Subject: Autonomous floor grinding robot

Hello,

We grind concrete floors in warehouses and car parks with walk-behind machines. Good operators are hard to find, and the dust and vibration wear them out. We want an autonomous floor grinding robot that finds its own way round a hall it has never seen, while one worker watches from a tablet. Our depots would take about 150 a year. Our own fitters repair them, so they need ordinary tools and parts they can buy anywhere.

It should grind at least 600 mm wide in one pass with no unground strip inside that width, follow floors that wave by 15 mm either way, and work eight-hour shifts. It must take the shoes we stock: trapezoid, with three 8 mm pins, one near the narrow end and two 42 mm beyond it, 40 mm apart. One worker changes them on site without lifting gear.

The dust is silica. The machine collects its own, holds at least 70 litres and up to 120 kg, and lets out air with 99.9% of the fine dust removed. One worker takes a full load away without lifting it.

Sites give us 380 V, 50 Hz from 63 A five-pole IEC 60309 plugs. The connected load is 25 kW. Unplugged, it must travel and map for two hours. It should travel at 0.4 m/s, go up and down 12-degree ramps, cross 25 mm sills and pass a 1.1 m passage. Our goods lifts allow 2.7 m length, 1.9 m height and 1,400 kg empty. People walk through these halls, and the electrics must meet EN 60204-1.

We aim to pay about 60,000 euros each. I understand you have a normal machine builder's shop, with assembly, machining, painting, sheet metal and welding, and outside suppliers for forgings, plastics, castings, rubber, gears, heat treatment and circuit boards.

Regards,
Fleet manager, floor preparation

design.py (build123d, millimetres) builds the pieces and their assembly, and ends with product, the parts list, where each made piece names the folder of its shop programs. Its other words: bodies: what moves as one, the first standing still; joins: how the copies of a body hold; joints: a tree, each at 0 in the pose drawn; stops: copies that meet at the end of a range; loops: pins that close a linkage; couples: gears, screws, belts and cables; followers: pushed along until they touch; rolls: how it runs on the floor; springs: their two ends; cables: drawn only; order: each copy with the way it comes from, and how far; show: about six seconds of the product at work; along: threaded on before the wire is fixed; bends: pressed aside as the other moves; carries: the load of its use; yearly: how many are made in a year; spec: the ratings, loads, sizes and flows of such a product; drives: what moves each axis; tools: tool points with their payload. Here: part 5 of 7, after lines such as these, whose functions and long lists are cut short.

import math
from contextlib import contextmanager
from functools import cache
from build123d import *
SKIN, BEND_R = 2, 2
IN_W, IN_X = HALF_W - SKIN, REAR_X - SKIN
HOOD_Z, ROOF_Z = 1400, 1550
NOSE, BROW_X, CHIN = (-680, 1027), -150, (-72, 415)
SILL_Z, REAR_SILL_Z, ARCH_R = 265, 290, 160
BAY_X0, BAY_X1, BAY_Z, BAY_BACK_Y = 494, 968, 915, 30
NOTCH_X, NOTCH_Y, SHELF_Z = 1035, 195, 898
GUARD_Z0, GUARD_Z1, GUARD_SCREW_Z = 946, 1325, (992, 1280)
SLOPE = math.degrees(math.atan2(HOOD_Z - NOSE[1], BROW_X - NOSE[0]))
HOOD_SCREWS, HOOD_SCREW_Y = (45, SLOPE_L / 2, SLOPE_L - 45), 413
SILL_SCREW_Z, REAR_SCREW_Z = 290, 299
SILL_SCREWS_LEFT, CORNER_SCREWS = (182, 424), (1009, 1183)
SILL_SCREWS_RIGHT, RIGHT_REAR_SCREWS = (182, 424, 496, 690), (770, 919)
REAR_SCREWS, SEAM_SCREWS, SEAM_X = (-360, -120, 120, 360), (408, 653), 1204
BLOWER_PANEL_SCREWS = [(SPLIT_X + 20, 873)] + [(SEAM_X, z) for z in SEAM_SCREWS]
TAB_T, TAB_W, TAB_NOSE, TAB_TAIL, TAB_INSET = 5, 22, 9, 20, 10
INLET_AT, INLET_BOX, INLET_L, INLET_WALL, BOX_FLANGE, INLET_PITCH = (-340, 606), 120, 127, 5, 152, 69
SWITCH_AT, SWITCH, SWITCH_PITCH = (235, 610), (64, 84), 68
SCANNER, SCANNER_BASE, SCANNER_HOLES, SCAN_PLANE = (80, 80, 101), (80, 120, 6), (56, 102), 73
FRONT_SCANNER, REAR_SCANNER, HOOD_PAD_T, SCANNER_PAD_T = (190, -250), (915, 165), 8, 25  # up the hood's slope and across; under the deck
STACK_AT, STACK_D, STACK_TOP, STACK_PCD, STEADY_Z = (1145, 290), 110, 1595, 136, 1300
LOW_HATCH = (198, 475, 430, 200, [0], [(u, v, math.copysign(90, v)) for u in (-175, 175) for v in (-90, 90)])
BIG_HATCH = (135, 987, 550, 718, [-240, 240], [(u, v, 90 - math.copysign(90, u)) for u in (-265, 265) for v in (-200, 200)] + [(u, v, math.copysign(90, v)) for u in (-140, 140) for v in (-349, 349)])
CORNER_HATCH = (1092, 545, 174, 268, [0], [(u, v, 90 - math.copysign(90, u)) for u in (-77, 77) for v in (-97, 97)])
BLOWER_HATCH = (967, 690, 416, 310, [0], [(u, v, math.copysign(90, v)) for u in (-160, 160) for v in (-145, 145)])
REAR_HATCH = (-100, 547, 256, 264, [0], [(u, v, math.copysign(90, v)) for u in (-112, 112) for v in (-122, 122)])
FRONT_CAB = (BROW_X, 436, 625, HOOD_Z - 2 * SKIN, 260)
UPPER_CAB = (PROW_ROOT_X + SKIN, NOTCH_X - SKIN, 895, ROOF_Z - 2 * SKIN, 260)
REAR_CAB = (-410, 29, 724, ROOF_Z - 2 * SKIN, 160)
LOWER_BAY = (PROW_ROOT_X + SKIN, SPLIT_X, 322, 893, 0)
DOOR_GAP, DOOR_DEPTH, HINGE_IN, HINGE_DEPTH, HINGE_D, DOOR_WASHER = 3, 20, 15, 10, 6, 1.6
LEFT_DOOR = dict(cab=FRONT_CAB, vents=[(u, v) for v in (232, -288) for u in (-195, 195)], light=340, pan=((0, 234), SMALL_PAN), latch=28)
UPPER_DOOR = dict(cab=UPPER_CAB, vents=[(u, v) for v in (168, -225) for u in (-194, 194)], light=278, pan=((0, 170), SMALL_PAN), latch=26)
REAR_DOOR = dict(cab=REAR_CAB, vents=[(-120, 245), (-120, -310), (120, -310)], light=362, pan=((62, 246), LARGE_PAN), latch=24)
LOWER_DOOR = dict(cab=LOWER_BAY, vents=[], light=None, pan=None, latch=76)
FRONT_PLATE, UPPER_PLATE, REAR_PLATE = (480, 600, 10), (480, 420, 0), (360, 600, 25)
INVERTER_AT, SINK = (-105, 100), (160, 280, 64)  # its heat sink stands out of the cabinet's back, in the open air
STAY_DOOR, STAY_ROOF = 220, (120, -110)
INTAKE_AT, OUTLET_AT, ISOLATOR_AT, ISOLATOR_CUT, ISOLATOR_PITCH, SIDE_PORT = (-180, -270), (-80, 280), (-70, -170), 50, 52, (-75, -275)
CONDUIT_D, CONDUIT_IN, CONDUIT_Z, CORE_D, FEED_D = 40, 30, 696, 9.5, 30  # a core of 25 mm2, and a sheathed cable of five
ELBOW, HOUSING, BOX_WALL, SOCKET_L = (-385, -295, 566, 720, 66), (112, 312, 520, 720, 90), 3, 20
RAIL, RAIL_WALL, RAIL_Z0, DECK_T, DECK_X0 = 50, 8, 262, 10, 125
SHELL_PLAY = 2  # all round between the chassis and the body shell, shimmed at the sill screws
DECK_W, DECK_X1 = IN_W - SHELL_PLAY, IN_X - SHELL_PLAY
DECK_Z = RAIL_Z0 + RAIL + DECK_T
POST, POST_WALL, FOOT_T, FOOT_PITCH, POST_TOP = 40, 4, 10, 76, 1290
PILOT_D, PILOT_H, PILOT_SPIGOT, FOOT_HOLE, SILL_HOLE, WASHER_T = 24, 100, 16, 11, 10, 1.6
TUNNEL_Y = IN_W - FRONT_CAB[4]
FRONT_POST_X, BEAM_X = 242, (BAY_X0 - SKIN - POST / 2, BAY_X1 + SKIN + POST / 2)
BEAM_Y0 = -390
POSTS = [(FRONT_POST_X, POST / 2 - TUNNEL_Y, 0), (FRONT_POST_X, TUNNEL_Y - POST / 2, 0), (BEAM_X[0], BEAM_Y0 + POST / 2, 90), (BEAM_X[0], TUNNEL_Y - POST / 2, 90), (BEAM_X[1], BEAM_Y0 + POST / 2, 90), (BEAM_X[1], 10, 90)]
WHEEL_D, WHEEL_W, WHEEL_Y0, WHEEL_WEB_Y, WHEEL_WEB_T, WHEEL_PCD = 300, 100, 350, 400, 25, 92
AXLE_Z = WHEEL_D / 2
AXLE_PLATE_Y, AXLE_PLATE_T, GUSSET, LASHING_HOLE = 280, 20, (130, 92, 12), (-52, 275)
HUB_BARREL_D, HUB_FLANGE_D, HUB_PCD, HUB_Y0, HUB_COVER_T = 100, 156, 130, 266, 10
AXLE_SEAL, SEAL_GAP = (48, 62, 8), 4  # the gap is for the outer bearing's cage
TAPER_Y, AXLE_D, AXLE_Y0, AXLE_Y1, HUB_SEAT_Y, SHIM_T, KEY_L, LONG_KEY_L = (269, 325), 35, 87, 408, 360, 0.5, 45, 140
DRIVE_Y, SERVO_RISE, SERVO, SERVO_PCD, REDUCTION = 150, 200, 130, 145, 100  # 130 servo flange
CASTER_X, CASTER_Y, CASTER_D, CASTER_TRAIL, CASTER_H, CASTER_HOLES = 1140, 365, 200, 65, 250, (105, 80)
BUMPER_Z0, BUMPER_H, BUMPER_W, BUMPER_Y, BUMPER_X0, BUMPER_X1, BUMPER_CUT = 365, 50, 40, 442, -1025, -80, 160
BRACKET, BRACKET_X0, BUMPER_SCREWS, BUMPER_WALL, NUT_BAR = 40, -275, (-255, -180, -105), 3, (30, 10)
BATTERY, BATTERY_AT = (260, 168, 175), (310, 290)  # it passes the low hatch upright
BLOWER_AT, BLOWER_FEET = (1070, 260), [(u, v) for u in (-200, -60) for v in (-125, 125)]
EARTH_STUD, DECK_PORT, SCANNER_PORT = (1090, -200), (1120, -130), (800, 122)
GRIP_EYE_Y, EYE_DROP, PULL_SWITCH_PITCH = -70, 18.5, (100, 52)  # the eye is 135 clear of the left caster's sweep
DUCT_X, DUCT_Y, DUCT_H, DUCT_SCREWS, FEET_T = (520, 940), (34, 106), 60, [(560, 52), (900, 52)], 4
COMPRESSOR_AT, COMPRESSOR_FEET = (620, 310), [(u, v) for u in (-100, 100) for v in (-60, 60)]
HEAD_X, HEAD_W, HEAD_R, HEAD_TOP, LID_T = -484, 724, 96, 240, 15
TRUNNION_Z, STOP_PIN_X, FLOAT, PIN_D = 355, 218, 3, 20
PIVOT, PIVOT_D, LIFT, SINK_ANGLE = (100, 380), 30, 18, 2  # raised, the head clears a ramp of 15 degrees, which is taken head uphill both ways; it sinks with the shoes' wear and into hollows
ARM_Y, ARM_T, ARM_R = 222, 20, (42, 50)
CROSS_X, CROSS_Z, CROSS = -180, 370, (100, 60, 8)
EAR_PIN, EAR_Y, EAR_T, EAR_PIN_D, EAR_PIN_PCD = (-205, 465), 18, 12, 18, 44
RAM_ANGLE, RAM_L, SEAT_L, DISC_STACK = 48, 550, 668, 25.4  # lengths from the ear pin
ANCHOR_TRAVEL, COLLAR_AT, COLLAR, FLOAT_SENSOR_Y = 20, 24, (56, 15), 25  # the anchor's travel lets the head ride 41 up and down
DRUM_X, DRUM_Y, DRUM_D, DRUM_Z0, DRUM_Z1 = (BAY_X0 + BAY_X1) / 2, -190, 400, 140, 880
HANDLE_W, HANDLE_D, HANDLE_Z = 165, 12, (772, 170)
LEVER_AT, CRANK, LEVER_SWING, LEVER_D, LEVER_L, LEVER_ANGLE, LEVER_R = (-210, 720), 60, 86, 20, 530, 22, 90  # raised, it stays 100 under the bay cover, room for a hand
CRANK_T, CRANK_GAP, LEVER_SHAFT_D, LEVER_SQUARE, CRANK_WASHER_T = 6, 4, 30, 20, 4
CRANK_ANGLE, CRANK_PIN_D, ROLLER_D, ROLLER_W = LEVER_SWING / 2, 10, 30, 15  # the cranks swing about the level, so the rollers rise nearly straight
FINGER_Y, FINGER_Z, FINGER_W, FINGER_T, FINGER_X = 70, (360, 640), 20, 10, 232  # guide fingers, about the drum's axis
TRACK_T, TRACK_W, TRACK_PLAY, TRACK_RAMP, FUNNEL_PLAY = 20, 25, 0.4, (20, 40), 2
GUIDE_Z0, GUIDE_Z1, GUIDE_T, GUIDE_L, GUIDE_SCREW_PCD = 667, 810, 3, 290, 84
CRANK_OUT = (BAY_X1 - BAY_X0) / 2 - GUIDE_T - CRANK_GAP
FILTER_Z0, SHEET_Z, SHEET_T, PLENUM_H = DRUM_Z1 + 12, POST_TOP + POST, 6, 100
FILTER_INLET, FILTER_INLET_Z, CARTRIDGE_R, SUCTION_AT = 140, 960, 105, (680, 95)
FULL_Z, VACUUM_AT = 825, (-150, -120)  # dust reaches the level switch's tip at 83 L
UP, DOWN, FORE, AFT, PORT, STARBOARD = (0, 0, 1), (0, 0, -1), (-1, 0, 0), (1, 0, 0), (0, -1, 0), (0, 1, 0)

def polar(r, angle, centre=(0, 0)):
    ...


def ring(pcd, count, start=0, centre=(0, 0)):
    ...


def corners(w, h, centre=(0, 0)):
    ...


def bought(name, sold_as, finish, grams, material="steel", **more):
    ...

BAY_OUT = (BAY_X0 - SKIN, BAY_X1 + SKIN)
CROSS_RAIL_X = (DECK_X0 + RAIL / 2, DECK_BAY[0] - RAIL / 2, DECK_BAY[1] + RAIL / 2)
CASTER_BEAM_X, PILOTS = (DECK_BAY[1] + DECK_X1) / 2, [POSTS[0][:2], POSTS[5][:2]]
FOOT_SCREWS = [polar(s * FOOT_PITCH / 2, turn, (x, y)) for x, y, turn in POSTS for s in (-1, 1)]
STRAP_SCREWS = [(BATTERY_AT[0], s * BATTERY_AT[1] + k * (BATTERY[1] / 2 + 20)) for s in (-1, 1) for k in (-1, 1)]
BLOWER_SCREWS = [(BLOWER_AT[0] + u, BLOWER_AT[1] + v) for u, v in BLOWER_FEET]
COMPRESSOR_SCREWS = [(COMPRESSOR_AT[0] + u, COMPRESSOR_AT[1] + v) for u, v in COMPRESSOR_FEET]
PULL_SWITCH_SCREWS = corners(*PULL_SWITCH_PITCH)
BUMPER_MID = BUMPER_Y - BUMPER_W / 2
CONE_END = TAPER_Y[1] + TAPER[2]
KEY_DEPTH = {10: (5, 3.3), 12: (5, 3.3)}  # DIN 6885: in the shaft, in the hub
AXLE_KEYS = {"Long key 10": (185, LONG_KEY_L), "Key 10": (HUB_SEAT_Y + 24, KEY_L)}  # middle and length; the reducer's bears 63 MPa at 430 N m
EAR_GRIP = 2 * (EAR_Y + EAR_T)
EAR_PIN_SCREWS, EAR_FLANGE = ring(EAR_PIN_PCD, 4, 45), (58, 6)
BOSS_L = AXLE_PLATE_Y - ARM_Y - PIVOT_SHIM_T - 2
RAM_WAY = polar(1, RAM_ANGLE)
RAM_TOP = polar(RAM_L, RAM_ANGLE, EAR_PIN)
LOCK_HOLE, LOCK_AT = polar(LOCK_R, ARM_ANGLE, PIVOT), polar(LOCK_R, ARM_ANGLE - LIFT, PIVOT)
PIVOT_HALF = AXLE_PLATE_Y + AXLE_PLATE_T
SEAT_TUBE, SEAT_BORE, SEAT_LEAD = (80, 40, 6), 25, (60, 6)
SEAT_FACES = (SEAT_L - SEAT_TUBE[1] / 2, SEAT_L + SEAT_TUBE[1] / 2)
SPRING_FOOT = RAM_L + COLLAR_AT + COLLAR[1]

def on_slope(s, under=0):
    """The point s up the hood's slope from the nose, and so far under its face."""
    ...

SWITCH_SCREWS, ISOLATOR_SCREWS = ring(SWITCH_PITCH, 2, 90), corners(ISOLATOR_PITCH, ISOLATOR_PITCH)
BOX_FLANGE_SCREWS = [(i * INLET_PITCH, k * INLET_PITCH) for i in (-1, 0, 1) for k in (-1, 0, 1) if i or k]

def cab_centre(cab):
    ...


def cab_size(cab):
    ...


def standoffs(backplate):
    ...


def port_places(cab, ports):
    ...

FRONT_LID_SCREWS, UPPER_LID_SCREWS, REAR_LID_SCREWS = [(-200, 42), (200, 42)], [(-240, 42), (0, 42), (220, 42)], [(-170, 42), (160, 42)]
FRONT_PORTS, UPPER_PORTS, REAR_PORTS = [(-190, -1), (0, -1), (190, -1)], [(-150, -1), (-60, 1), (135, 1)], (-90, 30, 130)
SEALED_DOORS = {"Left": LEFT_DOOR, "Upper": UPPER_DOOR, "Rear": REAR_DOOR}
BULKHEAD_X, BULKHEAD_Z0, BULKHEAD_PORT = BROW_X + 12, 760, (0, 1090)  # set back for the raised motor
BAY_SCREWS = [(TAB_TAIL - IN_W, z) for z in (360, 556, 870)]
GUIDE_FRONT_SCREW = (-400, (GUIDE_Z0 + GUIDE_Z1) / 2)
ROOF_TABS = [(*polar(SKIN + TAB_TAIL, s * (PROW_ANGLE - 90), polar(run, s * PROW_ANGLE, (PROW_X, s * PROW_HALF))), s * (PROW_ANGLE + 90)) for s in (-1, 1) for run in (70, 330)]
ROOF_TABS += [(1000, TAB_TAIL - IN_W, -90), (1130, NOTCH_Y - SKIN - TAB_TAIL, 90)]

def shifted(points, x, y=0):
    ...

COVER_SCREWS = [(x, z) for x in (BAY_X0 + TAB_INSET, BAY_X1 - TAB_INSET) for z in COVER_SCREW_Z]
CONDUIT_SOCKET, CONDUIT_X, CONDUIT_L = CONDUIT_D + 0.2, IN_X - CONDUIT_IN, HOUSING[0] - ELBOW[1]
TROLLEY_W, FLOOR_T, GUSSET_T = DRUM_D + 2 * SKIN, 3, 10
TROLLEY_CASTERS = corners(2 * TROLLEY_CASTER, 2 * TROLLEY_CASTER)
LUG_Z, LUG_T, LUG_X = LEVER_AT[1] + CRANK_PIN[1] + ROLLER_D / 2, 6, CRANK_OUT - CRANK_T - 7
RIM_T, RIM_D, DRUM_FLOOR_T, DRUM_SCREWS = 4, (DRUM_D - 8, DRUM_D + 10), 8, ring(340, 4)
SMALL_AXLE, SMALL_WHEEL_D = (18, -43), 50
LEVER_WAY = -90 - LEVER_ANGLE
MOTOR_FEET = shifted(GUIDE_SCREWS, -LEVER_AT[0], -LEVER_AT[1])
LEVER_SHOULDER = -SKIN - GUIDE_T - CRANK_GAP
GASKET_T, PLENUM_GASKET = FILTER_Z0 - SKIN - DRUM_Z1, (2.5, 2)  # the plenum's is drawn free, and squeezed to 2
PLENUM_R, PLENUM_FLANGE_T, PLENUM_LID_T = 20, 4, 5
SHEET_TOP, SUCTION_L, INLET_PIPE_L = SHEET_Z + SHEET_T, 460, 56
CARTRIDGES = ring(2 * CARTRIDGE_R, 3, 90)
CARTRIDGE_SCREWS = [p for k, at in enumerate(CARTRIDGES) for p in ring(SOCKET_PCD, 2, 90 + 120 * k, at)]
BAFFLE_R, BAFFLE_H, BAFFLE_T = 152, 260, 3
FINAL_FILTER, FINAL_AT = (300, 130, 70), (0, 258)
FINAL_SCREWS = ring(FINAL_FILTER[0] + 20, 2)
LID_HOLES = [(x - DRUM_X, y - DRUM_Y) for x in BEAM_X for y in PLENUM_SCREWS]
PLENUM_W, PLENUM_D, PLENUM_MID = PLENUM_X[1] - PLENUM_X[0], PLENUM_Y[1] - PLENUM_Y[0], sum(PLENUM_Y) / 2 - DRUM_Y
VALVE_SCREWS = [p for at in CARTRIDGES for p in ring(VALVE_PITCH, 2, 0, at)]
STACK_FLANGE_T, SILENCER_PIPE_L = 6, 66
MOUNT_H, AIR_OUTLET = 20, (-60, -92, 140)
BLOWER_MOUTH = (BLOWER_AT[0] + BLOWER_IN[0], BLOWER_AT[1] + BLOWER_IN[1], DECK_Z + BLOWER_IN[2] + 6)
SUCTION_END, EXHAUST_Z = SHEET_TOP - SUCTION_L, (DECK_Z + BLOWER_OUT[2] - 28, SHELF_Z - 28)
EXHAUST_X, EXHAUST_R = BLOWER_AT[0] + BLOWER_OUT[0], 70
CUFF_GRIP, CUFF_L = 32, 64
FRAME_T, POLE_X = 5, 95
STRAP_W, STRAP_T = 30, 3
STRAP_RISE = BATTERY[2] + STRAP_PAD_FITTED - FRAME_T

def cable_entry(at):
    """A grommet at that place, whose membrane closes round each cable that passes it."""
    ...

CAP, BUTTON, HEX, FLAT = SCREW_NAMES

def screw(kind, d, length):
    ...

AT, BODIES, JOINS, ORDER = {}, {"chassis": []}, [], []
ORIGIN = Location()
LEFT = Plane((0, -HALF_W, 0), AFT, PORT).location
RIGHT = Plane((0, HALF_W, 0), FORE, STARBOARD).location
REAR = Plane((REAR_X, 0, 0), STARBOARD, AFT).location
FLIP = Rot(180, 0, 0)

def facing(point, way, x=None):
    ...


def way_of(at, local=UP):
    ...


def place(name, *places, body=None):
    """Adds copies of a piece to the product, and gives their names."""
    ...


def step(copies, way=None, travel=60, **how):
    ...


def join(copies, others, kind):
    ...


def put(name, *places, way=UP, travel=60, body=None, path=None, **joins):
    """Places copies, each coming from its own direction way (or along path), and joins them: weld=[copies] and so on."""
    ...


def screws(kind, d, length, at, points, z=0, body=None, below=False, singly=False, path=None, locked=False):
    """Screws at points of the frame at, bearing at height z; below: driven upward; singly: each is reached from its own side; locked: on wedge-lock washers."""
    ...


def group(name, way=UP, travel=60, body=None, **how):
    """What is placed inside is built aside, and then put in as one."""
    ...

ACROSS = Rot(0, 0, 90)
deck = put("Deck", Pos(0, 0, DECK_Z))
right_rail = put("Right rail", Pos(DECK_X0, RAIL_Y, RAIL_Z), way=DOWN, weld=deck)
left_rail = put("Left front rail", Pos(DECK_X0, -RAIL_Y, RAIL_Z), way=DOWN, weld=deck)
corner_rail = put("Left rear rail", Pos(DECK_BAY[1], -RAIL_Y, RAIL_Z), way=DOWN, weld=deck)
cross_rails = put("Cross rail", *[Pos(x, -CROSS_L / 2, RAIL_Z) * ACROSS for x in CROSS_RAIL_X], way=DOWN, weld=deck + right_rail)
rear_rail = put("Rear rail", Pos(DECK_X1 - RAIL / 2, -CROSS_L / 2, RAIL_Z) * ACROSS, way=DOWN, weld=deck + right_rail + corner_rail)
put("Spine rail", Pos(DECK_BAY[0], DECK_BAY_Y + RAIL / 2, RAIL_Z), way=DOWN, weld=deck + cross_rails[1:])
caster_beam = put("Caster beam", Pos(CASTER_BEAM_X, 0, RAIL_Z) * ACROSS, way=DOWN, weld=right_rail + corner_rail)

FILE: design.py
for s, side_rail in ((-1, corner_rail), (1, right_rail)):
    axle_plate = put("Axle plate", facing((0, s * AXLE_PLATE_Y + (AXLE_PLATE_T if s > 0 else 0), 0), PORT, AFT), way=FORE, travel=400, weld=cross_rails[:2] + deck)
    put("Axle gusset", facing((CROSS_RAIL_X[0], s * AXLE_PLATE_Y, RAIL_Z0), (-s, 0, 0), (0, -s, 0)), way=PORT, travel=220, weld=axle_plate + cross_rails[:1])
    put("Caster plate", Pos(CASTER_X, s * CASTER_Y, CASTER_H), way=DOWN, weld=side_rail + rear_rail)
    outrigger = put("Outrigger", Pos(CHIN[0] - 2 + BRACKET / 2, s * PIVOT_HALF, BUMPER_Z0 - BRACKET / 2) * Rot(0, 0, 90 * s), way=AFT, weld=axle_plate)
    put("Bumper bracket", Pos(BRACKET_X0, s * BUMPER_MID, BUMPER_Z0 - BRACKET / 2), way=FORE, weld=outrigger)
REAR_SCAN = Pos(*REAR_SCANNER, DECK_Z - DECK_T - SCANNER_PAD_T) * FLIP
put("Scanner pad", REAR_SCAN * Pos(0, 0, -SCANNER_PAD_T / 2), weld=deck)
put("Shell pilot", *[Pos(*p, DECK_Z) for p in PILOTS], press=deck)

# ---------------------------------------------------------------- wheel drives and casters
JOINTS, COUPLES, DRIVES, STOPS = [], [], [], []


def joint(name, kind, on, moves, at, axis, **more):
    JOINTS.append({"name": name, "type": kind, "on": on, "moves": moves, "at": list(at), "axis": list(axis), **more})


def bearing(name, at, inner_body, outer_body, way=UP, travel=110):
    rings = place(f"{name} inner", at, body=inner_body) + place(f"{name} outer", at, body=outer_body)
    step(rings, way_of(at, way), travel)
    return rings[:1], rings[1:]


def end_screw(at, body):
    put("End washer", at, travel=30, body=body)
    screws(HEX, 12, 25, at, [(0, 0)], 5, body, locked=True)


WHEELS, SERVO_AT = [], {}
for side, s in (("left", -1), ("right", 1)):
    hub, wheel, rotor = facing((0, 0, AXLE_Z), (0, s, 0), UP), f"{side} wheel", f"{side} servo"
    shaft = facing((0, s * DRIVE_Y, AXLE_Z + SERVO_RISE), UP, AFT)
    SERVO_AT[side] = shaft
    with group(f"{side} drive", path=[[0, -s * 134, 0], [0, 0, -560]]):
        housing = put("Hub housing", hub)
        put("Axle seal", hub * Pos(0, 0, CONE_END + SEAL_GAP), way=DOWN, travel=110, press=housing)
        with group(f"{side} axle", (0, -s, 0), 170, wheel):
            axle = put("Axle", hub)
            for y, way in zip(TAPER_Y, (DOWN, UP)):
                inner, outer = bearing("Axle bearing", hub * Pos(0, 0, y), wheel, "chassis", way, 220)
                join(inner, axle, "press")
                join(outer, housing, "press")
            put("Seal sleeve", hub, travel=80, press=axle)
        put("Axle shim", hub * Pos(0, 0, TAPER_Y[0] - SHIM_T), way=DOWN, travel=190)
        put("Hub cover", hub, way=DOWN, travel=190)
        for name, (y, _) in AXLE_KEYS.items():
            put(name, hub * Pos(AXLE_D / 2 - KEY_DEPTH[10][0], 0, y), way=AFT, travel=20, body=wheel, press=axle)
        case, output, pinion = place("Reducer case", hub), place("Reducer output", hub, body=wheel), place("Reducer input", hub, body=rotor)
        step(case + output + pinion, (0, -s, 0), 190)
        end_screw(hub * Pos(0, 0, AXLE_Y0 - 1) * FLIP, wheel)
        motor = place("Servo stator", shaft) + place("Servo rotor", shaft * Rot(0, 0, 90 - 90 * s), body=rotor)
        step(motor, UP, 80)
        screws(CAP, 8, 25, shaft, ring(SERVO_PCD, 4, 45), 12)
    screws(HEX, 10, 60, hub, ring(HUB_PCD, 6), AXLE_PLATE_Y + AXLE_PLATE_T)
    put("Wheel hub", hub, travel=80, body=wheel, press=axle)
    end_screw(hub * Pos(0, 0, AXLE_Y1 + 1), wheel)
    WHEELS.append([wheel, put("Drive wheel", hub, travel=110, body=wheel)[0]])
    put("Hub cap", hub * Pos(0, 0, WHEEL_WEB_Y + WHEEL_WEB_T), body=wheel)
    screws(BUTTON, 8, 40, hub, ring(WHEEL_PCD, 6, 30), WHEEL_WEB_Y + WHEEL_WEB_T + 3, wheel)
    joint(wheel, "hinge", "chassis", wheel, (0, s * WHEEL_WEB_Y, AXLE_Z), PORT)
    joint(rotor, "hinge", "chassis", rotor, (0, s * DRIVE_Y, AXLE_Z + SERVO_RISE), UP)
    COUPLES.append({"follows": rotor, "drive": wheel, "ratio": s * REDUCTION, "between": pinion + output, "unit": True})
    DRIVES.append({"joint": wheel, "by": motor, "rated": 430, "peak": 860, "speed": 180, "brake": True})

    top, fork, roller = Pos(CASTER_X, s * CASTER_Y, CASTER_H), f"{side} caster", f"{side} caster wheel"
    axis = (CASTER_X + CASTER_TRAIL, s * CASTER_Y, CASTER_D / 2)
    tyre = place("Caster wheel", facing(axis, PORT), body=roller)
    step(place("Caster top", top) + place("Caster fork", top, body=fork) + tyre, (0, s, 0), 200)
    screws(HEX, 10, 16, top, corners(*CASTER_HOLES), -6, below=True, singly=True)
    WHEELS.append([roller, tyre[0]])
    joint(fork, "hinge", "chassis", fork, (CASTER_X, s * CASTER_Y, CASTER_H - 24), UP)
    joint(roller, "hinge", fork, roller, axis, PORT)
put("Earthing strap", Pos(DECK_X1 - RAIL / 2, 0, RAIL_Z0), way=AFT)
screws(BUTTON, 6, 12, Pos(DECK_X1 - RAIL / 2, 0, RAIL_Z0), [(0, 0)], -4, below=True)
put("Grip eye", Pos(DECK_X1 - RAIL / 2, GRIP_EYE_Y, RAIL_Z0) * FLIP, travel=20)
PULL_SWITCH = Pos(CASTER_BEAM_X, GRIP_EYE_Y, RAIL_Z0) * FLIP
put("Pull switch", PULL_SWITCH, path=[[-45, 0, 0], [0, 0, -100]])
screws(BUTTON, 5, 12, PULL_SWITCH, PULL_SWITCH_SCREWS, 4)
put("Safety scanner", REAR_SCAN)
screws(CAP, 6, 14, REAR_SCAN, corners(*SCANNER_HOLES), SCANNER_BASE[2])


# ---------------------------------------------------------------- lift frame
def side_plate(y, t):
    """For a plate drawn in x and z that lies from y outward."""
    return facing((0, y + t if y > 0 else y, 0), PORT, AFT)


with group("lift frame", UP, 200, "lift frame"):
    tube = put("Lift tube", Pos(CROSS_X, -ARM_Y, CROSS_Z) * ACROSS)
    ears = put("Lift ear", *[side_plate(s * EAR_Y, EAR_T) for s in (-1, 1)], way=STARBOARD, weld=tube)
    arms, bosses = [], []
    for s in (-1, 1):
        arms += put("Lift arm", side_plate(s * ARM_Y, ARM_T), way=(0, 0, -s), weld=tube)
        bosses += put("Pivot boss", facing((PIVOT[0], s * ARM_Y, PIVOT[1]), (0, s, 0)), weld=arms[-1:])
    for s, arm, boss in zip((-1, 1), arms, bosses):
        put("Pivot bush", facing((PIVOT[0], s * (ARM_Y + BOSS_L), PIVOT[1]), (0, s, 0)), press=[boss])
        put("Trunnion bush", facing((HEAD_X, s * ARM_Y, TRUNNION_Z), (0, -s, 0)), press=[arm])
put("Pivot shim", *[facing((PIVOT[0], s * AXLE_PLATE_Y, PIVOT[1]), (0, -s, 0), UP) for s in (-1, 1)], way=AFT, travel=80)
put("Pivot shaft", facing((PIVOT[0], 0, PIVOT[1]), PORT), travel=800)
LOCKS = {}
for name, s in (("left lock", -1), ("right lock", 1)):
    end_screw(facing((PIVOT[0], s * PIVOT_HALF, PIVOT[1]), (0, s, 0)), "chassis")
    at = facing((LOCK_AT[0], s * PIVOT_HALF, LOCK_AT[1]), (0, s, 0))
    LOCKS[name] = (at, place("Lock body", at) + place("Lock bolt", at, body=name))
    step(LOCKS[name][1], (0, s, 0), 200)
RAM = facing((EAR_PIN[0], 0, EAR_PIN[1]), (RAM_WAY[0], 0, RAM_WAY[1]), (RAM_WAY[1], 0, -RAM_WAY[0]))

# ---------------------------------------------------------------- on the deck
ON_DECK = Pos(0, 0, DECK_Z)
put("Battery", *[ON_DECK * Pos(BATTERY_AT[0], s * BATTERY_AT[1]) for s in (-1, 1)])
put("Battery frame", *[ON_DECK * Pos(BATTERY_AT[0], s * BATTERY_AT[1]) for s in (-1, 1)], travel=240)
for side, s in (("left", -1), ("right", 1)):
    at = ON_DECK * Pos(BATTERY_AT[0], s * BATTERY_AT[1], FRAME_T)
    with group(f"{side} battery strap", UP, 240):
        strap = put("Battery strap", at)
        put("Battery pad", at * Pos(0, 0, STRAP_RISE), way=DOWN, travel=200, glue=strap)
screws(HEX, 6, 16, ON_DECK, STRAP_SCREWS, FRAME_T + STRAP_T)
put("Rubber mount", *[ON_DECK * Pos(*p) for p in BLOWER_SCREWS + COMPRESSOR_SCREWS], travel=20)
blower = put("Blower", ON_DECK * Pos(*BLOWER_AT, MOUNT_H))
put("Compressor", ON_DECK * Pos(*COMPRESSOR_AT, MOUNT_H))
screws(HEX, 8, 12, ON_DECK, BLOWER_SCREWS + COMPRESSOR_SCREWS, MOUNT_H + FEET_T, singly=True)
put("Cable duct", ON_DECK)
screws(BUTTON, 6, 10, ON_DECK, DUCT_SCREWS, 2)
put("Deck grommet", *[ON_DECK * Pos(*p) for p in (DECK_PORT, SCANNER_PORT)], travel=20, snap=deck)
with group("suction line", FORE):
    hose = put("Suction hose", ORIGIN)
    put("Hose clip", facing(Vector(BLOWER_MOUTH) + (14, 0, 0), AFT, UP), Pos(*SUCTION_AT, SUCTION_END + 15), travel=30, clamp=hose)
join(hose, blower, "press")  # each hose is pushed onto its spigot, and its clip holds it
put("Earth stud", ON_DECK * Pos(*EARTH_STUD), travel=14)


# ---------------------------------------------------------------- body shell: frame, cabinets and fixed panels, welded and coated as one
def on_face(face, u, v, w=0):
    """A place on the left, right or rear face, by x (y on the rear) and z."""
    return face * Pos(-u if face is RIGHT else u, v, w)


def hatch_tabs(face, spec, panel):
    put("Tab", *[on_face(face, *spec[:2]) * Pos(u, v, -SKIN) * Rot(0, 0, a) for u, v, a in spec[5]], way=DOWN, travel=20, weld=panel)


def clinch(sheet, at, points, way, d=5):
    """Presses nuts into a sheet; points, in the frame at, lie on the face that looks that way."""
    put(f"Clinch nut M{d}", *[at * facing(p, way) for p in points], travel=6, press=sheet)


def cabinet_back(name, at, cab, size, lid_screws, way=UP):
    with group(f"{name.lower()} {len(AT.get(name, [])) + 1}", way_of(at, way)):
        box = put(name, at)
        put("Plate standoff", *[at * Pos(u, v, -cab[4] - SKIN) for u, v in standoffs(size)], way=DOWN, travel=16, press=box)
        clinch(box, at, [(u, cab_size(cab)[1] / 2, -inset) for u, inset in lid_screws], PORT)
    return box


def cabinet_box(name, sides, face, cab, size, lid_screws, posts, drop=0):
    at, w = on_face(face, *cab_centre(cab)), cab_size(cab)[0]
    box = cabinet_back(name, at, cab, size, lid_screws)
    join(box, posts, "weld")
    return at, box, [put(side, at * facing((x, -drop, 0), FORE, UP), way=(1, 0, 0), travel=300, weld=box) for side, x in zip(sides, (-w / 2, w / 2 + SKIN))]


def cable_entries(name, places, wall, travel):
    """Each is pierced for its own cables, and so is a piece of its own."""
    for letter, at in zip("ABC", places):
        bought(f"{name} entry {letter}", f"snap-in membrane grommet for a 60 hole, IP65, pierced as {name.lower()} entry {letter}", "black rubber", 25, "rubber EPDM")(lambda at=at: cable_entry(at))
        put(f"{name} entry {letter}", at, travel=travel, snap=wall)


def hood_nuts(panel, y):
    inward = polar(1, SLOPE - 90)
    clinch(panel, ORIGIN, [(x, y, z) for x, z in (on_slope(s, 2 * SKIN) for s in HOOD_SCREWS)], (inward[0], 0, inward[1]))


def bay_tabs(x, way, panel):
    put("Tab", *[facing((x, *p), way, PORT) for p in BAY_SCREWS], way=FORE, weld=panel)


def keeper(face, door, wall):
    at = on_face(face, *cab_centre(door["cab"]))
    return put("Tab", at * Pos(TAB_TAIL - cab_size(door["cab"])[0] / 2, door["latch"], -DOOR_DEPTH) * Rot(0, 0, 180), weld=wall)


UPRIGHT = Rot(0, -90, 0)

with group("body shell", UP, 1400):
    beams = put("Filter beam", Pos(BEAM_X[0], BEAM_Y0, POST_TOP + POST / 2) * ACROSS)
    ties = put("Frame tie", *[Pos(FRONT_POST_X - POST / 2, y, POST_TOP + POST / 2) for _, y, _ in POSTS[:2]], way=FORE, weld=beams)
    posts = []
    for (x, y, turn), over in zip(POSTS[:4], ties + beams * 2):
        posts += put("Post", Pos(x, y, DECK_Z + FOOT_T) * UPRIGHT, way=FORE, weld=[over])
    spring_seat = put("Spring seat", RAM * Pos(0, POST - TUNNEL_Y, SEAT_L) * ACROSS, way=DOWN, travel=100, weld=posts[:2])
    upper_at, upper_box, upper_sides = cabinet_box("Upper cabinet", ["Upper cabinet side"] * 2, RIGHT, UPPER_CAB, UPPER_PLATE, UPPER_LID_SCREWS, posts[3:4])
    beams += put("Filter beam", Pos(BEAM_X[1], BEAM_Y0, POST_TOP + POST / 2) * ACROSS, way=FORE, weld=upper_box)
    posts += put("Post", *[Pos(x, y, DECK_Z + FOOT_T) * UPRIGHT for x, y, _ in POSTS[4:]], way=FORE, weld=beams[1:])
    for (x, y, turn), post in zip(POSTS, posts):
        put("Post foot", Pos(x, y, DECK_Z) * Rot(0, 0, turn), way=DOWN, weld=[post])
    left_at, left_box, left_sides = cabinet_box("Mains cabinet", ["Front cabinet side"] * 2, LEFT, FRONT_CAB, FRONT_PLATE, FRONT_LID_SCREWS, posts[:1], 1)
    right_at, right_box, right_sides = cabinet_box("Drive cabinet", ["Intake side", "Outlet side"], RIGHT, FRONT_CAB, FRONT_PLATE, FRONT_LID_SCREWS, posts[1:2], 1)
    BULKHEAD = facing((BULKHEAD_X, 0, 0), FORE, PORT)
    bulkhead = put("Bulkhead", BULKHEAD, weld=left_box + right_box)
    bay_walls = []
    for x, back, s, post in ((BAY_OUT[0], BAY_OUT[0], -1, posts[2]), (BAY_X1, BAY_OUT[1], 1, posts[4])):
        with group(f"bay wall {len(bay_walls) + 1}", (-s, 0, 0)):
            bay_walls.append(put("Bay wall", facing((x, 0, 0), AFT, STARBOARD), weld=[post]))
            track_x, slot = DRUM_X + s * (BAY_X1 - BAY_X0 - TRACK_T) / 2, FINGER_W / 2 + TRACK_PLAY
            put("Drum stop", Pos(track_x, DRUM_Y + FINGER_Y + slot + TRACK_W / 2), way=(-s, 0, 0), weld=bay_walls[-1])
            put("Drum keeper", *[facing((track_x, DRUM_Y + FINGER_Y - slot, z), AFT, STARBOARD) for z in FINGER_Z], way=(0, 0, -s), weld=bay_walls[-1])
            put("Funnel rail", Pos(DRUM_X, DRUM_Y, SILL_Z + LUG_T) * Rot(0, 90 - 90 * s, 0), way=FORE, weld=bay_walls[-1])
            clinch(bay_walls[-1], ORIGIN, [(back, *GUIDE_FRONT_SCREW)], (s, 0, 0))
    put("Bay back", facing((0, BAY_BACK_Y + SKIN, 0), PORT, AFT), way=DOWN, weld=bay_walls[0] + bay_walls[1])
    put("Prow", Pos(0, 0, HOOD_Z - SKIN), weld=left_box + right_box)
    with group("left side", PORT):
        left_panel = put("Left panel", LEFT)
        hood_nuts(left_panel, -HOOD_SCREW_Y)
        hatch_tabs(LEFT, LOW_HATCH, left_panel)
        put("Tab", *[on_face(LEFT, x, z, -SKIN) * Rot(0, 0, 180) for x, z in COVER_SCREWS[:3]], way=DOWN, weld=left_panel)
        bay_tabs(BAY_OUT[0], AFT, left_panel)
    join(left_panel, left_box + left_sides[0] + left_sides[1], "weld")
    with group("right side", STARBOARD):
        right_panel = put("Right panel", RIGHT)
        hood_nuts(right_panel, HOOD_SCREW_Y)
        hatch_tabs(RIGHT, LOW_HATCH, right_panel)
        hatch_frame = put("Hatch frame", on_face(RIGHT, *BIG_HATCH[:2], -SKIN), way=DOWN, weld=right_panel)
    join(right_panel, right_box + right_sides[0] + right_sides[1] + upper_sides[1], "weld")
    with group("rear side", AFT, 260):
        rear_panel = put("Rear panel", REAR)
        for s in (-1, 1):
            clinch(rear_panel, ORIGIN, [(SEAM_X, s * (IN_W - SKIN), z) for z in SEAM_SCREWS], (0, -s, 0))
        hatch_tabs(REAR, REAR_HATCH, rear_panel)
        rear_at = on_face(REAR, *cab_centre(REAR_CAB))
        rear_box = cabinet_back("Rear cabinet", rear_at, REAR_CAB, REAR_PLATE, REAR_LID_SCREWS, DOWN)
        join(rear_box, rear_panel, "weld")
        rear_sides = [put(side, rear_at * facing((x, 0, 0), FORE, UP), way=FORE, travel=200, weld=rear_box + rear_panel)
                      for side, x in (("Rear cabinet side", -cab_size(REAR_CAB)[0] / 2), ("Feed side", cab_size(REAR_CAB)[0] / 2 + SKIN))]
        clinch(rear_panel, on_face(REAR, *INLET_AT), [(*p, -SKIN) for p in BOX_FLANGE_SCREWS], DOWN, 4)
    join(rear_panel, upper_sides[0], "weld")
    with group("corner side", PORT):
        corner_panel = put("Corner panel", LEFT)
        hatch_tabs(LEFT, CORNER_HATCH, corner_panel)
        put("Tab", *[on_face(LEFT, x, z, -SKIN) for x, z in COVER_SCREWS[3:]], way=DOWN, weld=corner_panel)
        bay_tabs(BAY_OUT[1], FORE, corner_panel)
    join(corner_panel, rear_panel, "weld")
    put("Tab", on_face(RIGHT, *BLOWER_PANEL_SCREWS[0], -SKIN) * ACROSS, weld=upper_box)
    GUARD_SCREWS = []
    for face, u, turn, wall in ((RIGHT, NOTCH_X, 0, upper_sides[0]), (REAR, NOTCH_Y, 180, rear_panel)):
        GUARD_SCREWS += [on_face(face, u + TAB_TAIL, z) for z in GUARD_SCREW_Z]
        put("Tab", *[at * Pos(0, 0, -SKIN) * Rot(0, 0, turn) for at in GUARD_SCREWS[-2:]], weld=wall)
    for (x, y, turn), wall in zip(ROOF_TABS, ["Prow-1"] * 4 + corner_panel + rear_panel):
        put("Tab", Pos(x, y, ROOF_Z - SKIN) * Rot(0, 0, turn), weld=[wall])
    CABINETS = [(left_at, left_box, FRONT_CAB, FRONT_PLATE, FRONT_PORTS), (right_at, right_box, FRONT_CAB, FRONT_PLATE, FRONT_PORTS), (upper_at, upper_box, UPPER_CAB, UPPER_PLATE, UPPER_PORTS), (rear_at, rear_box, REAR_CAB, REAR_PLATE, [])]
    STAYS = [on_face(face, *cab_centre(cab)) * facing((cab_size(cab)[0] / 2 - STAY_ROOF[0], cab_size(cab)[1] / 2 - TAB_TAIL, STAY_ROOF[1]), UP, STARBOARD)
             for face, cab in ((LEFT, FRONT_CAB), (RIGHT, UPPER_CAB), (REAR, REAR_CAB), (RIGHT, LOWER_BAY))]
    for at, box in zip(STAYS, (left_box, upper_box, rear_box, upper_box)):
        put("Tab", at, travel=140, weld=box)
    REBATES = {name: (at, put(f"{name} rebate", at, weld=box + sides[0] + sides[1]))
               for name, at, box, sides in zip(SEALED_DOORS, (left_at, upper_at, rear_at), (left_box, upper_box, rear_box), (left_sides, upper_sides, rear_sides))}
    KEEPERS = [keeper(LEFT, LEFT_DOOR, left_sides[0]), keeper(RIGHT, UPPER_DOOR, upper_sides[0]), keeper(REAR, REAR_DOOR, rear_sides[0])]
    BONDS = [at * facing((u, -cab_size(cab)[1] / 2, -50), STARBOARD) for at, cab, u in ((rear_at, REAR_CAB, -170), (right_at, FRONT_CAB, 0))]
    for at, box in zip(BONDS, (rear_box, right_box)):
        put("Bonding stud", at, travel=20, weld=box)
    INTAKE, ISOLATOR = [AT["Intake side"][0] * Pos(*p, SKIN) for p in (INTAKE_AT, ISOLATOR_AT)]
    clinch(right_sides[0], ISOLATOR, [(*p, -SKIN) for p in ISOLATOR_SCREWS], DOWN)
    put("Filter fan", INTAKE, snap=right_sides[0])
    put("Vent", AT["Outlet side"][0] * Pos(*OUTLET_AT) * FLIP, path=[[-30, 0, 0], [0, -60, 0], [0, 0, 300]], snap=right_sides[1])
    isolator = place("Battery isolator", ISOLATOR) + place("Isolator knob", ISOLATOR, body="battery isolator")
    step(isolator, AFT, 80)
    screws(BUTTON, 5, 12, ISOLATOR, ISOLATOR_SCREWS, 6)
    joint("battery isolator", "hinge", "chassis", "battery isolator", ISOLATOR.position, AFT, range=[0, 90], holds_by=isolator)
    SWITCH_FACE = on_face(REAR, *SWITCH_AT)
    with group("mains feed", path=[[-30, 0, 0], [0, 0, -500]]):
        conduit = put("Mains conduit", facing((CONDUIT_X, ELBOW[1], CONDUIT_Z), STARBOARD))
        elbow_lid, switch_lid = [on_face(REAR, *cab_centre(box), BOX_WALL - SKIN - box[4]) for box in (ELBOW, HOUSING)]
        elbow = place("Conduit elbow", on_face(REAR, *INLET_AT))
        step(elbow + place("Elbow lid", elbow_lid), PORT)
        main_switch = place("Main switch", SWITCH_FACE) + place("Switch spindle", SWITCH_FACE, body="main switch")
        housing = place("Switch housing", SWITCH_FACE)
        step(housing + place("Switch lid", switch_lid) + main_switch, STARBOARD)
        join(elbow + housing, conduit, "glue")
    join(elbow, rear_panel, "snap")
    put("Grommet", BULKHEAD * Pos(*BULKHEAD_PORT), snap=bulkhead)
    for name, (at, box, cab, size, ports) in zip(("Mains", "Drive", "Control"), CABINETS):
        cable_entries(name, [at * Pos(u, v, -cab[4]) for u, v in port_places(cab, ports)], box, 300)
    cable_entries("Supply", [rear_at * facing((u, -cab_size(REAR_CAB)[1] / 2, -REAR_CAB[4] / 2 - 20), STARBOARD) for u in REAR_PORTS], rear_box, 20)
    FEED_PORT = AT["Feed side"][0] * Pos(*SIDE_PORT, SKIN)
    cable_entries("Feed", [FEED_PORT], rear_sides[1], 20)
    for name, (at, frame) in REBATES.items():
        put(f"{name} door seal", at, glue=frame)
    put("Hatch seal", on_face(RIGHT, *BIG_HATCH[:2], -SKIN), glue=hatch_frame)
    put("Sink seal", left_at * Pos(INVERTER_AT[0], INVERTER_AT[1] + FRONT_PLATE[2], -FRONT_CAB[4]), travel=300, glue=left_box)
    for x, way in ((BAY_X0, AFT), (BAY_X1, FORE)):
        put(screw(BUTTON, 5, 8), *[facing((x, *p), way) for p in BAY_SCREWS], travel=12)
    screws(BUTTON, 5, 8, LEFT, [(SEAM_X, z) for z in SEAM_SCREWS])

    # The actuator hangs on an eye bolt that slides in the seat. Pulled, the bolt lands on the disc springs and lifts the head, as drawn.
    # For grinding the actuator runs out until the sensor reads half the travel: the head then floats on its own weight and the soft spring.
    put("Anchor bush", RAM * Pos(0, 0, SEAT_FACES[0]), press=spring_seat)
    put("Seat grommet", RAM * facing((SEAT_TUBE[0] / 2, SEAT_LEAD[0], SEAT_L + SEAT_LEAD[1]), AFT), travel=15, snap=spring_seat)
    put("Float sensor", RAM * Pos(0, FLOAT_SENSOR_Y, SEAT_FACES[0]) * FLIP, travel=20)
    with group("spring anchor", body="anchor", path=[list(Vector(way_of(RAM, DOWN)) * 140), [0, 0, -900]]):
        actuator = place("Actuator case", RAM, body="actuator") + place("Actuator rod", RAM, body="actuator rod")
        step(actuator, UP)
        eye_bolt = put("Eye bolt", RAM * Pos(0, 0, RAM_L))
        put("Actuator pin", facing((RAM_TOP[0], -EAR_GRIP / 2, RAM_TOP[1]), PORT), travel=75, body="actuator")
        end_screw(facing((RAM_TOP[0], EAR_GRIP / 2, RAM_TOP[1]), STARBOARD), "actuator")
        put("Spring collar", RAM * Pos(0, 0, RAM_L + COLLAR_AT), travel=190, clamp=eye_bolt)
        preload = put("Preload spring", RAM * Pos(0, 0, SPRING_FOOT), travel=180)
    buffer = put("Spring stack", RAM * Pos(0, 0, SEAT_FACES[1]), travel=80, body="anchor")
    put("Lock nut M20", RAM * Pos(0, 0, SEAT_FACES[1] + DISC_STACK), travel=50, body="anchor")

    # the drum lever, on the bay's walls
    FRONT_PIVOT, REAR_PIVOT = facing((BAY_OUT[0], *LEVER_AT), AFT, STARBOARD), facing((BAY_OUT[1], *LEVER_AT), AFT, STARBOARD)
    put("Rear guide", Pos(BAY_X1, 0, 0), way=PORT, travel=320)
    put("Front guide", Pos(BAY_X0, 0, 0), way=PORT, travel=320)
    put("Pivot pad", FRONT_PIVOT * Pos(0, 0, -12), way=STARBOARD, travel=40)
    screws(BUTTON, 6, 16, FRONT_PIVOT, MOTOR_FEET, SKIN + GUIDE_T)
    put("Lever spacer", FRONT_PIVOT)
    with group("drum lever", PORT, 400, "lever"):
        bar = put("Lever bar", Pos(DRUM_X, *LEVER_AT) * Rot(LEVER_WAY, 0, 0))
        cranks = put("Idle crank", facing((DRUM_X - CRANK_OUT, *LEVER_AT), AFT, STARBOARD), way=DOWN, weld=bar)
        cranks += put("Drive crank", facing((DRUM_X + CRANK_OUT - CRANK_T, *LEVER_AT), AFT, STARBOARD), weld=bar)
        pin_seats = [facing((DRUM_X + s * CRANK_OUT, *polar(CRANK, CRANK_ANGLE, LEVER_AT)), (-s, 0, 0)) for s in (-1, 1)]
        for at, crank in zip(pin_seats, cranks):
            put("Crank pin", at, weld=[crank])
        rollers = []
        for at, body in zip(pin_seats, ("front roller", "rear roller")):
            rollers += bearing("Crank roller", at * Pos(0, 0, CRANK_T), "lever", body, travel=30)[1]
            put("Roller washer", at * Pos(0, 0, CRANK_T + ROLLER_W))
            screws(BUTTON, 5, 8, at, [(0, 0)], CRANK_T + ROLLER_W + 1)
    put("Lever pivot", FRONT_PIVOT)
    lever_motor = place("Lever motor", REAR_PIVOT) + place("Lever shaft", REAR_PIVOT, body="lever")
    step(lever_motor, path=[[18, 0, 0], [0, 0, -500]])
    screws(BUTTON, 6, 16, REAR_PIVOT, MOTOR_FEET, -SKIN - GUIDE_T, below=True, path=[[-60, 0, 0], [0, -500, 0]])
    CRANK_FACE = REAR_PIVOT * Pos(0, 0, LEVER_SHOULDER - CRANK_T) * FLIP
    put("Crank washer", CRANK_FACE, travel=20, body="lever")
    screws(FLAT, 6, 16, CRANK_FACE, [(0, 0)], CRANK_WASHER_T, "lever")
    for x, way in ((BAY_X0 + GUIDE_T, AFT), (BAY_X1 - GUIDE_T, FORE)):
        put(screw(BUTTON, 5, 8), facing((x, *GUIDE_FRONT_SCREW), way), travel=12)
for spots, path in ((FOOT_SCREWS[:4], [[0, 0, 266], [0, 45, 0], [-1200, 0, 0]]), (FOOT_SCREWS[4:8], [[0, 0, 280], [-1400, 0, 0]]), (FOOT_SCREWS[8:], [[0, 0, 150], [60, 0, 0], [0, -700, 0]])):
    put("Foot washer", *[ON_DECK * Pos(*p, FOOT_T) for p in spots], path=path)
    screws(HEX, 8, 20, ON_DECK, spots, FOOT_T + WASHER_T, path=path)


def sill_screws(face, spots):
    put("Sill shim", *[on_face(face, u, z, -SKIN - SHELL_PLAY) for u, z in spots], way=PORT)
    put(screw(BUTTON, 8, 16), *[on_face(face, u, z) for u, z in spots], travel=20)


sill_screws(LEFT, [(x, SILL_SCREW_Z) for x in SILL_SCREWS_LEFT] + [(x, REAR_SCREW_Z) for x in CORNER_SCREWS])
sill_screws(RIGHT, [(x, SILL_SCREW_Z) for x in SILL_SCREWS_RIGHT])
sill_screws(REAR, [(y, REAR_SCREW_Z) for y in REAR_SCREWS])
EAR_FACE = facing((EAR_PIN[0], -EAR_GRIP / 2, EAR_PIN[1]), PORT, AFT)
put("Ear pin", EAR_FACE, travel=75, body="lift frame")
screws(BUTTON, 5, 16, EAR_FACE, EAR_PIN_SCREWS, EAR_FLANGE[1], "lift frame")
with group("exhaust line", path=[[0, 0, 32], [0, 250, 0]]):
    hose = put("Exhaust hose", ORIGIN)
    put("Hose clip", Pos(EXHAUST_X, STACK_AT[1], EXHAUST_Z[0] + 14) * ACROSS * FLIP, Pos(*STACK_AT, EXHAUST_Z[1] - 14), travel=30, clamp=hose)
join(hose, blower, "press")
with group("blower side", STARBOARD, 260):  # screwed on, since the blower goes in and out this way
    blower_panel = put("Blower panel", RIGHT)
    hatch_tabs(RIGHT, BLOWER_HATCH, blower_panel)
    KEEPERS.append(keeper(RIGHT, LOWER_DOOR, blower_panel))
    clinch(blower_panel, ORIGIN, [(x, y, SHELF_Z - SKIN) for x, y in ring(STACK_PCD, 4, 45, STACK_AT)], DOWN)
sill_screws(RIGHT, [(x, SILL_SCREW_Z) for x in RIGHT_REAR_SCREWS] + [(x, REAR_SCREW_Z) for x in CORNER_SCREWS])
screws(BUTTON, 5, 8, RIGHT, [(-x, z) for x, z in BLOWER_PANEL_SCREWS])

# ---------------------------------------------------------------- drum, hung on the lever's rollers, and its trolley
DRUM = Pos(DRUM_X, DRUM_Y, 0)
with group("drum", UP, 1450, "drum"):
    floor = put("Drum floor", DRUM * Pos(0, 0, DRUM_Z0))
    barrel = put("Drum shell", DRUM * Pos(0, 0, DRUM_Z0), weld=floor)
    put("Drum collar", DRUM * Pos(0, 0, DRUM_Z1 - RIM_T - 22), weld=barrel)
    put("Drum rim", DRUM * Pos(0, 0, DRUM_Z1 - RIM_T), weld=barrel)
    lugs = put("Drum lug", DRUM * Pos(0, 0, LUG_Z), DRUM * Pos(0, 0, LUG_Z + LUG_T) * Rot(0, 180, 0), way=AFT, weld=barrel)
    put("Drum finger", *[DRUM * Pos(0, 0, z) * Rot(0, a, 0) for z in FINGER_Z for a in (0, 180)], way=AFT, weld=barrel)
    put("Drum gusset", *[DRUM * Rot(0, 0, a) for a in range(45, 360, 90)], way=AFT, weld=barrel)
    put("Drum handle", DRUM * Pos(0, 0, HANDLE_Z[0]), way=PORT, weld=barrel)
with group("trolley", DOWN, 120, "drum"):
    tray_deck = put("Trolley deck", DRUM * Pos(0, 0, DRUM_Z0))
    band = put("Trolley band", DRUM * Pos(0, 0, DRUM_Z0), weld=tray_deck)
    put("Trolley handle", DRUM * Pos(0, -TROLLEY_W / 2, HANDLE_Z[1]), way=PORT, weld=band)
    for k, (spot, turn) in enumerate(zip(TROLLEY_CASTERS, (-120, 200, -20, 30))):
        top, fork, body = DRUM * Pos(*spot, DRUM_Z0 - FLOOR_T) * Rot(0, 0, turn), f"trolley caster {k + 1}", f"trolley wheel {k + 1}"
        axis = top * facing((SMALL_AXLE[0], 0, SMALL_AXLE[1]), PORT)
        step(place("Trolley stem", top) + place("Trolley fork", top, body=fork) + place("Trolley wheel", axis, body=body), DOWN)
        put("Lock nut M10", top * Pos(0, 0, FLOOR_T), travel=100)
        joint(fork, "hinge", "drum", fork, (top * Pos(0, 0, -9)).position, UP)
        joint(body, "hinge", fork, body, axis.position, way_of(axis))
screws(HEX, 6, 10, DRUM, DRUM_SCREWS, DRUM_Z0 - FLOOR_T, "drum", below=True)


# ---------------------------------------------------------------- filter and silencer
def hose_end(name, at, spigot):
    with group(name, way_of(at), 40):
        cuff = put("Hose cuff", at)
        put("Hose clip", at * Pos(0, 0, CUFF_GRIP / 2), way=DOWN, travel=30, clamp=cuff)
    join(cuff, spigot, "press")  # pushed on, and held by the clip


with group("filter", UP, 780):
    shell = put("Filter shell", DRUM * Pos(0, 0, FILTER_Z0))
    put("Inlet baffle", DRUM * Rot(0, 0, FILTER_INLET) * facing((BAFFLE_R, 0, FILTER_Z0 + 8), AFT, STARBOARD), way=PORT, travel=300, weld=shell)
    sheet = put("Tube sheet", DRUM * Pos(0, 0, SHEET_Z), weld=shell)
    INLET_PIPE = DRUM * facing((*polar(DRUM_D / 2 - 12, FILTER_INLET), FILTER_INLET_Z), (*polar(1, FILTER_INLET), 0))
    inlet_pipe = put("Inlet pipe", INLET_PIPE, weld=shell)
    put("Suction pipe", Pos(*SUCTION_AT, SHEET_TOP) * FLIP, weld=sheet)
    hopper = put("Hopper", DRUM * Pos(0, 0, FILTER_Z0), way=DOWN, weld=shell)
    put("Drum gasket", DRUM * Pos(0, 0, DRUM_Z1), way=DOWN, travel=80, glue=hopper)
    INLET_CUFF = INLET_PIPE * Pos(0, 0, INLET_PIPE_L - CUFF_GRIP)
    hose_end("filter cuff", INLET_CUFF * ACROSS, inlet_pipe)
    CARTRIDGE_AT = [DRUM * Pos(*at, SHEET_Z) * Rot(0, 0, 90 + 120 * k) for k, at in enumerate(CARTRIDGES)]
    put("Cartridge socket", *[at * Pos(0, 0, SHEET_T) for at in CARTRIDGE_AT])
    put("Final filter", DRUM * Pos(*FINAL_AT, SHEET_TOP))
    screws(CAP, 6, 14, DRUM, CARTRIDGE_SCREWS + shifted(FINAL_SCREWS, *FINAL_AT), SHEET_TOP + 8)
    put("Level switch", DRUM * Pos(0, 0, SHEET_TOP), travel=530)
    for at in CARTRIDGE_AT:
        put("Cartridge", at, path=[(0, 0, -40), way_of(at, (-15, 0, 0)), (0, 0, -520)])
put("Plenum gasket", DRUM * Pos(0, 0, SHEET_TOP), travel=240)
PLENUM_Z0 = SHEET_TOP + PLENUM_GASKET[1]
PLENUM_TOP = PLENUM_Z0 + PLENUM_H
with group("plenum", UP, 240):
    wall = put("Plenum flange", DRUM * Pos(0, 0, PLENUM_Z0))
    wall = put("Plenum wall", DRUM * Pos(0, PLENUM_MID, PLENUM_Z0 + PLENUM_FLANGE_T), weld=wall)
    put("Plenum lid", DRUM * Pos(0, 0, PLENUM_TOP), weld=wall)
screws(HEX, 8, 25, DRUM, LID_HOLES, PLENUM_Z0 + PLENUM_FLANGE_T)
put("Lid gland", DRUM * Pos(0, 0, PLENUM_TOP), travel=20)
put("Vacuum sensor", DRUM * Pos(*VACUUM_AT, PLENUM_TOP), travel=20)
put("Pulse valve", *[DRUM * Pos(*at, PLENUM_TOP) * ACROSS for at in CARTRIDGES], travel=200)
screws(CAP, 5, 10, DRUM, VALVE_SCREWS, PLENUM_TOP + 5)
STACK = Pos(*STACK_AT, SHELF_Z)
with group("silencer", UP, 720):
    base = put("Silencer flange", STACK)
    put("Silencer pipe", STACK * Pos(0, 0, STACK_FLANGE_T) * FLIP, weld=base)
    stack = put("Silencer tube", STACK * Pos(0, 0, STACK_FLANGE_T), weld=base)
    STEADY = facing((STACK_AT[0], NOTCH_Y, STEADY_Z), STARBOARD)
    put("Silencer steady", STEADY, way=DOWN, weld=stack)
    put("Silencer liner", STACK * Pos(0, 0, STACK_FLANGE_T), travel=700, glue=stack)
    put("Silencer cap", Pos(*STACK_AT, STACK_TOP), travel=30, press=stack)
screws(HEX, 6, 12, STEADY, [(0, 0)], -SKIN, below=True, path=[[0, -30, 0], [0, 0, 400]])
screws(CAP, 5, 12, STACK, ring(STACK_PCD, 4, 45), STACK_FLANGE_T)
put("Stack guard", Pos(0, 0, GUARD_Z0), way=(1, 1, 0))
put(screw(BUTTON, 5, 8), *GUARD_SCREWS, travel=12)

# ---------------------------------------------------------------- grinding head, built on a bench and pinned between the arms
HEAD = Pos(HEAD_X, 0, 0)
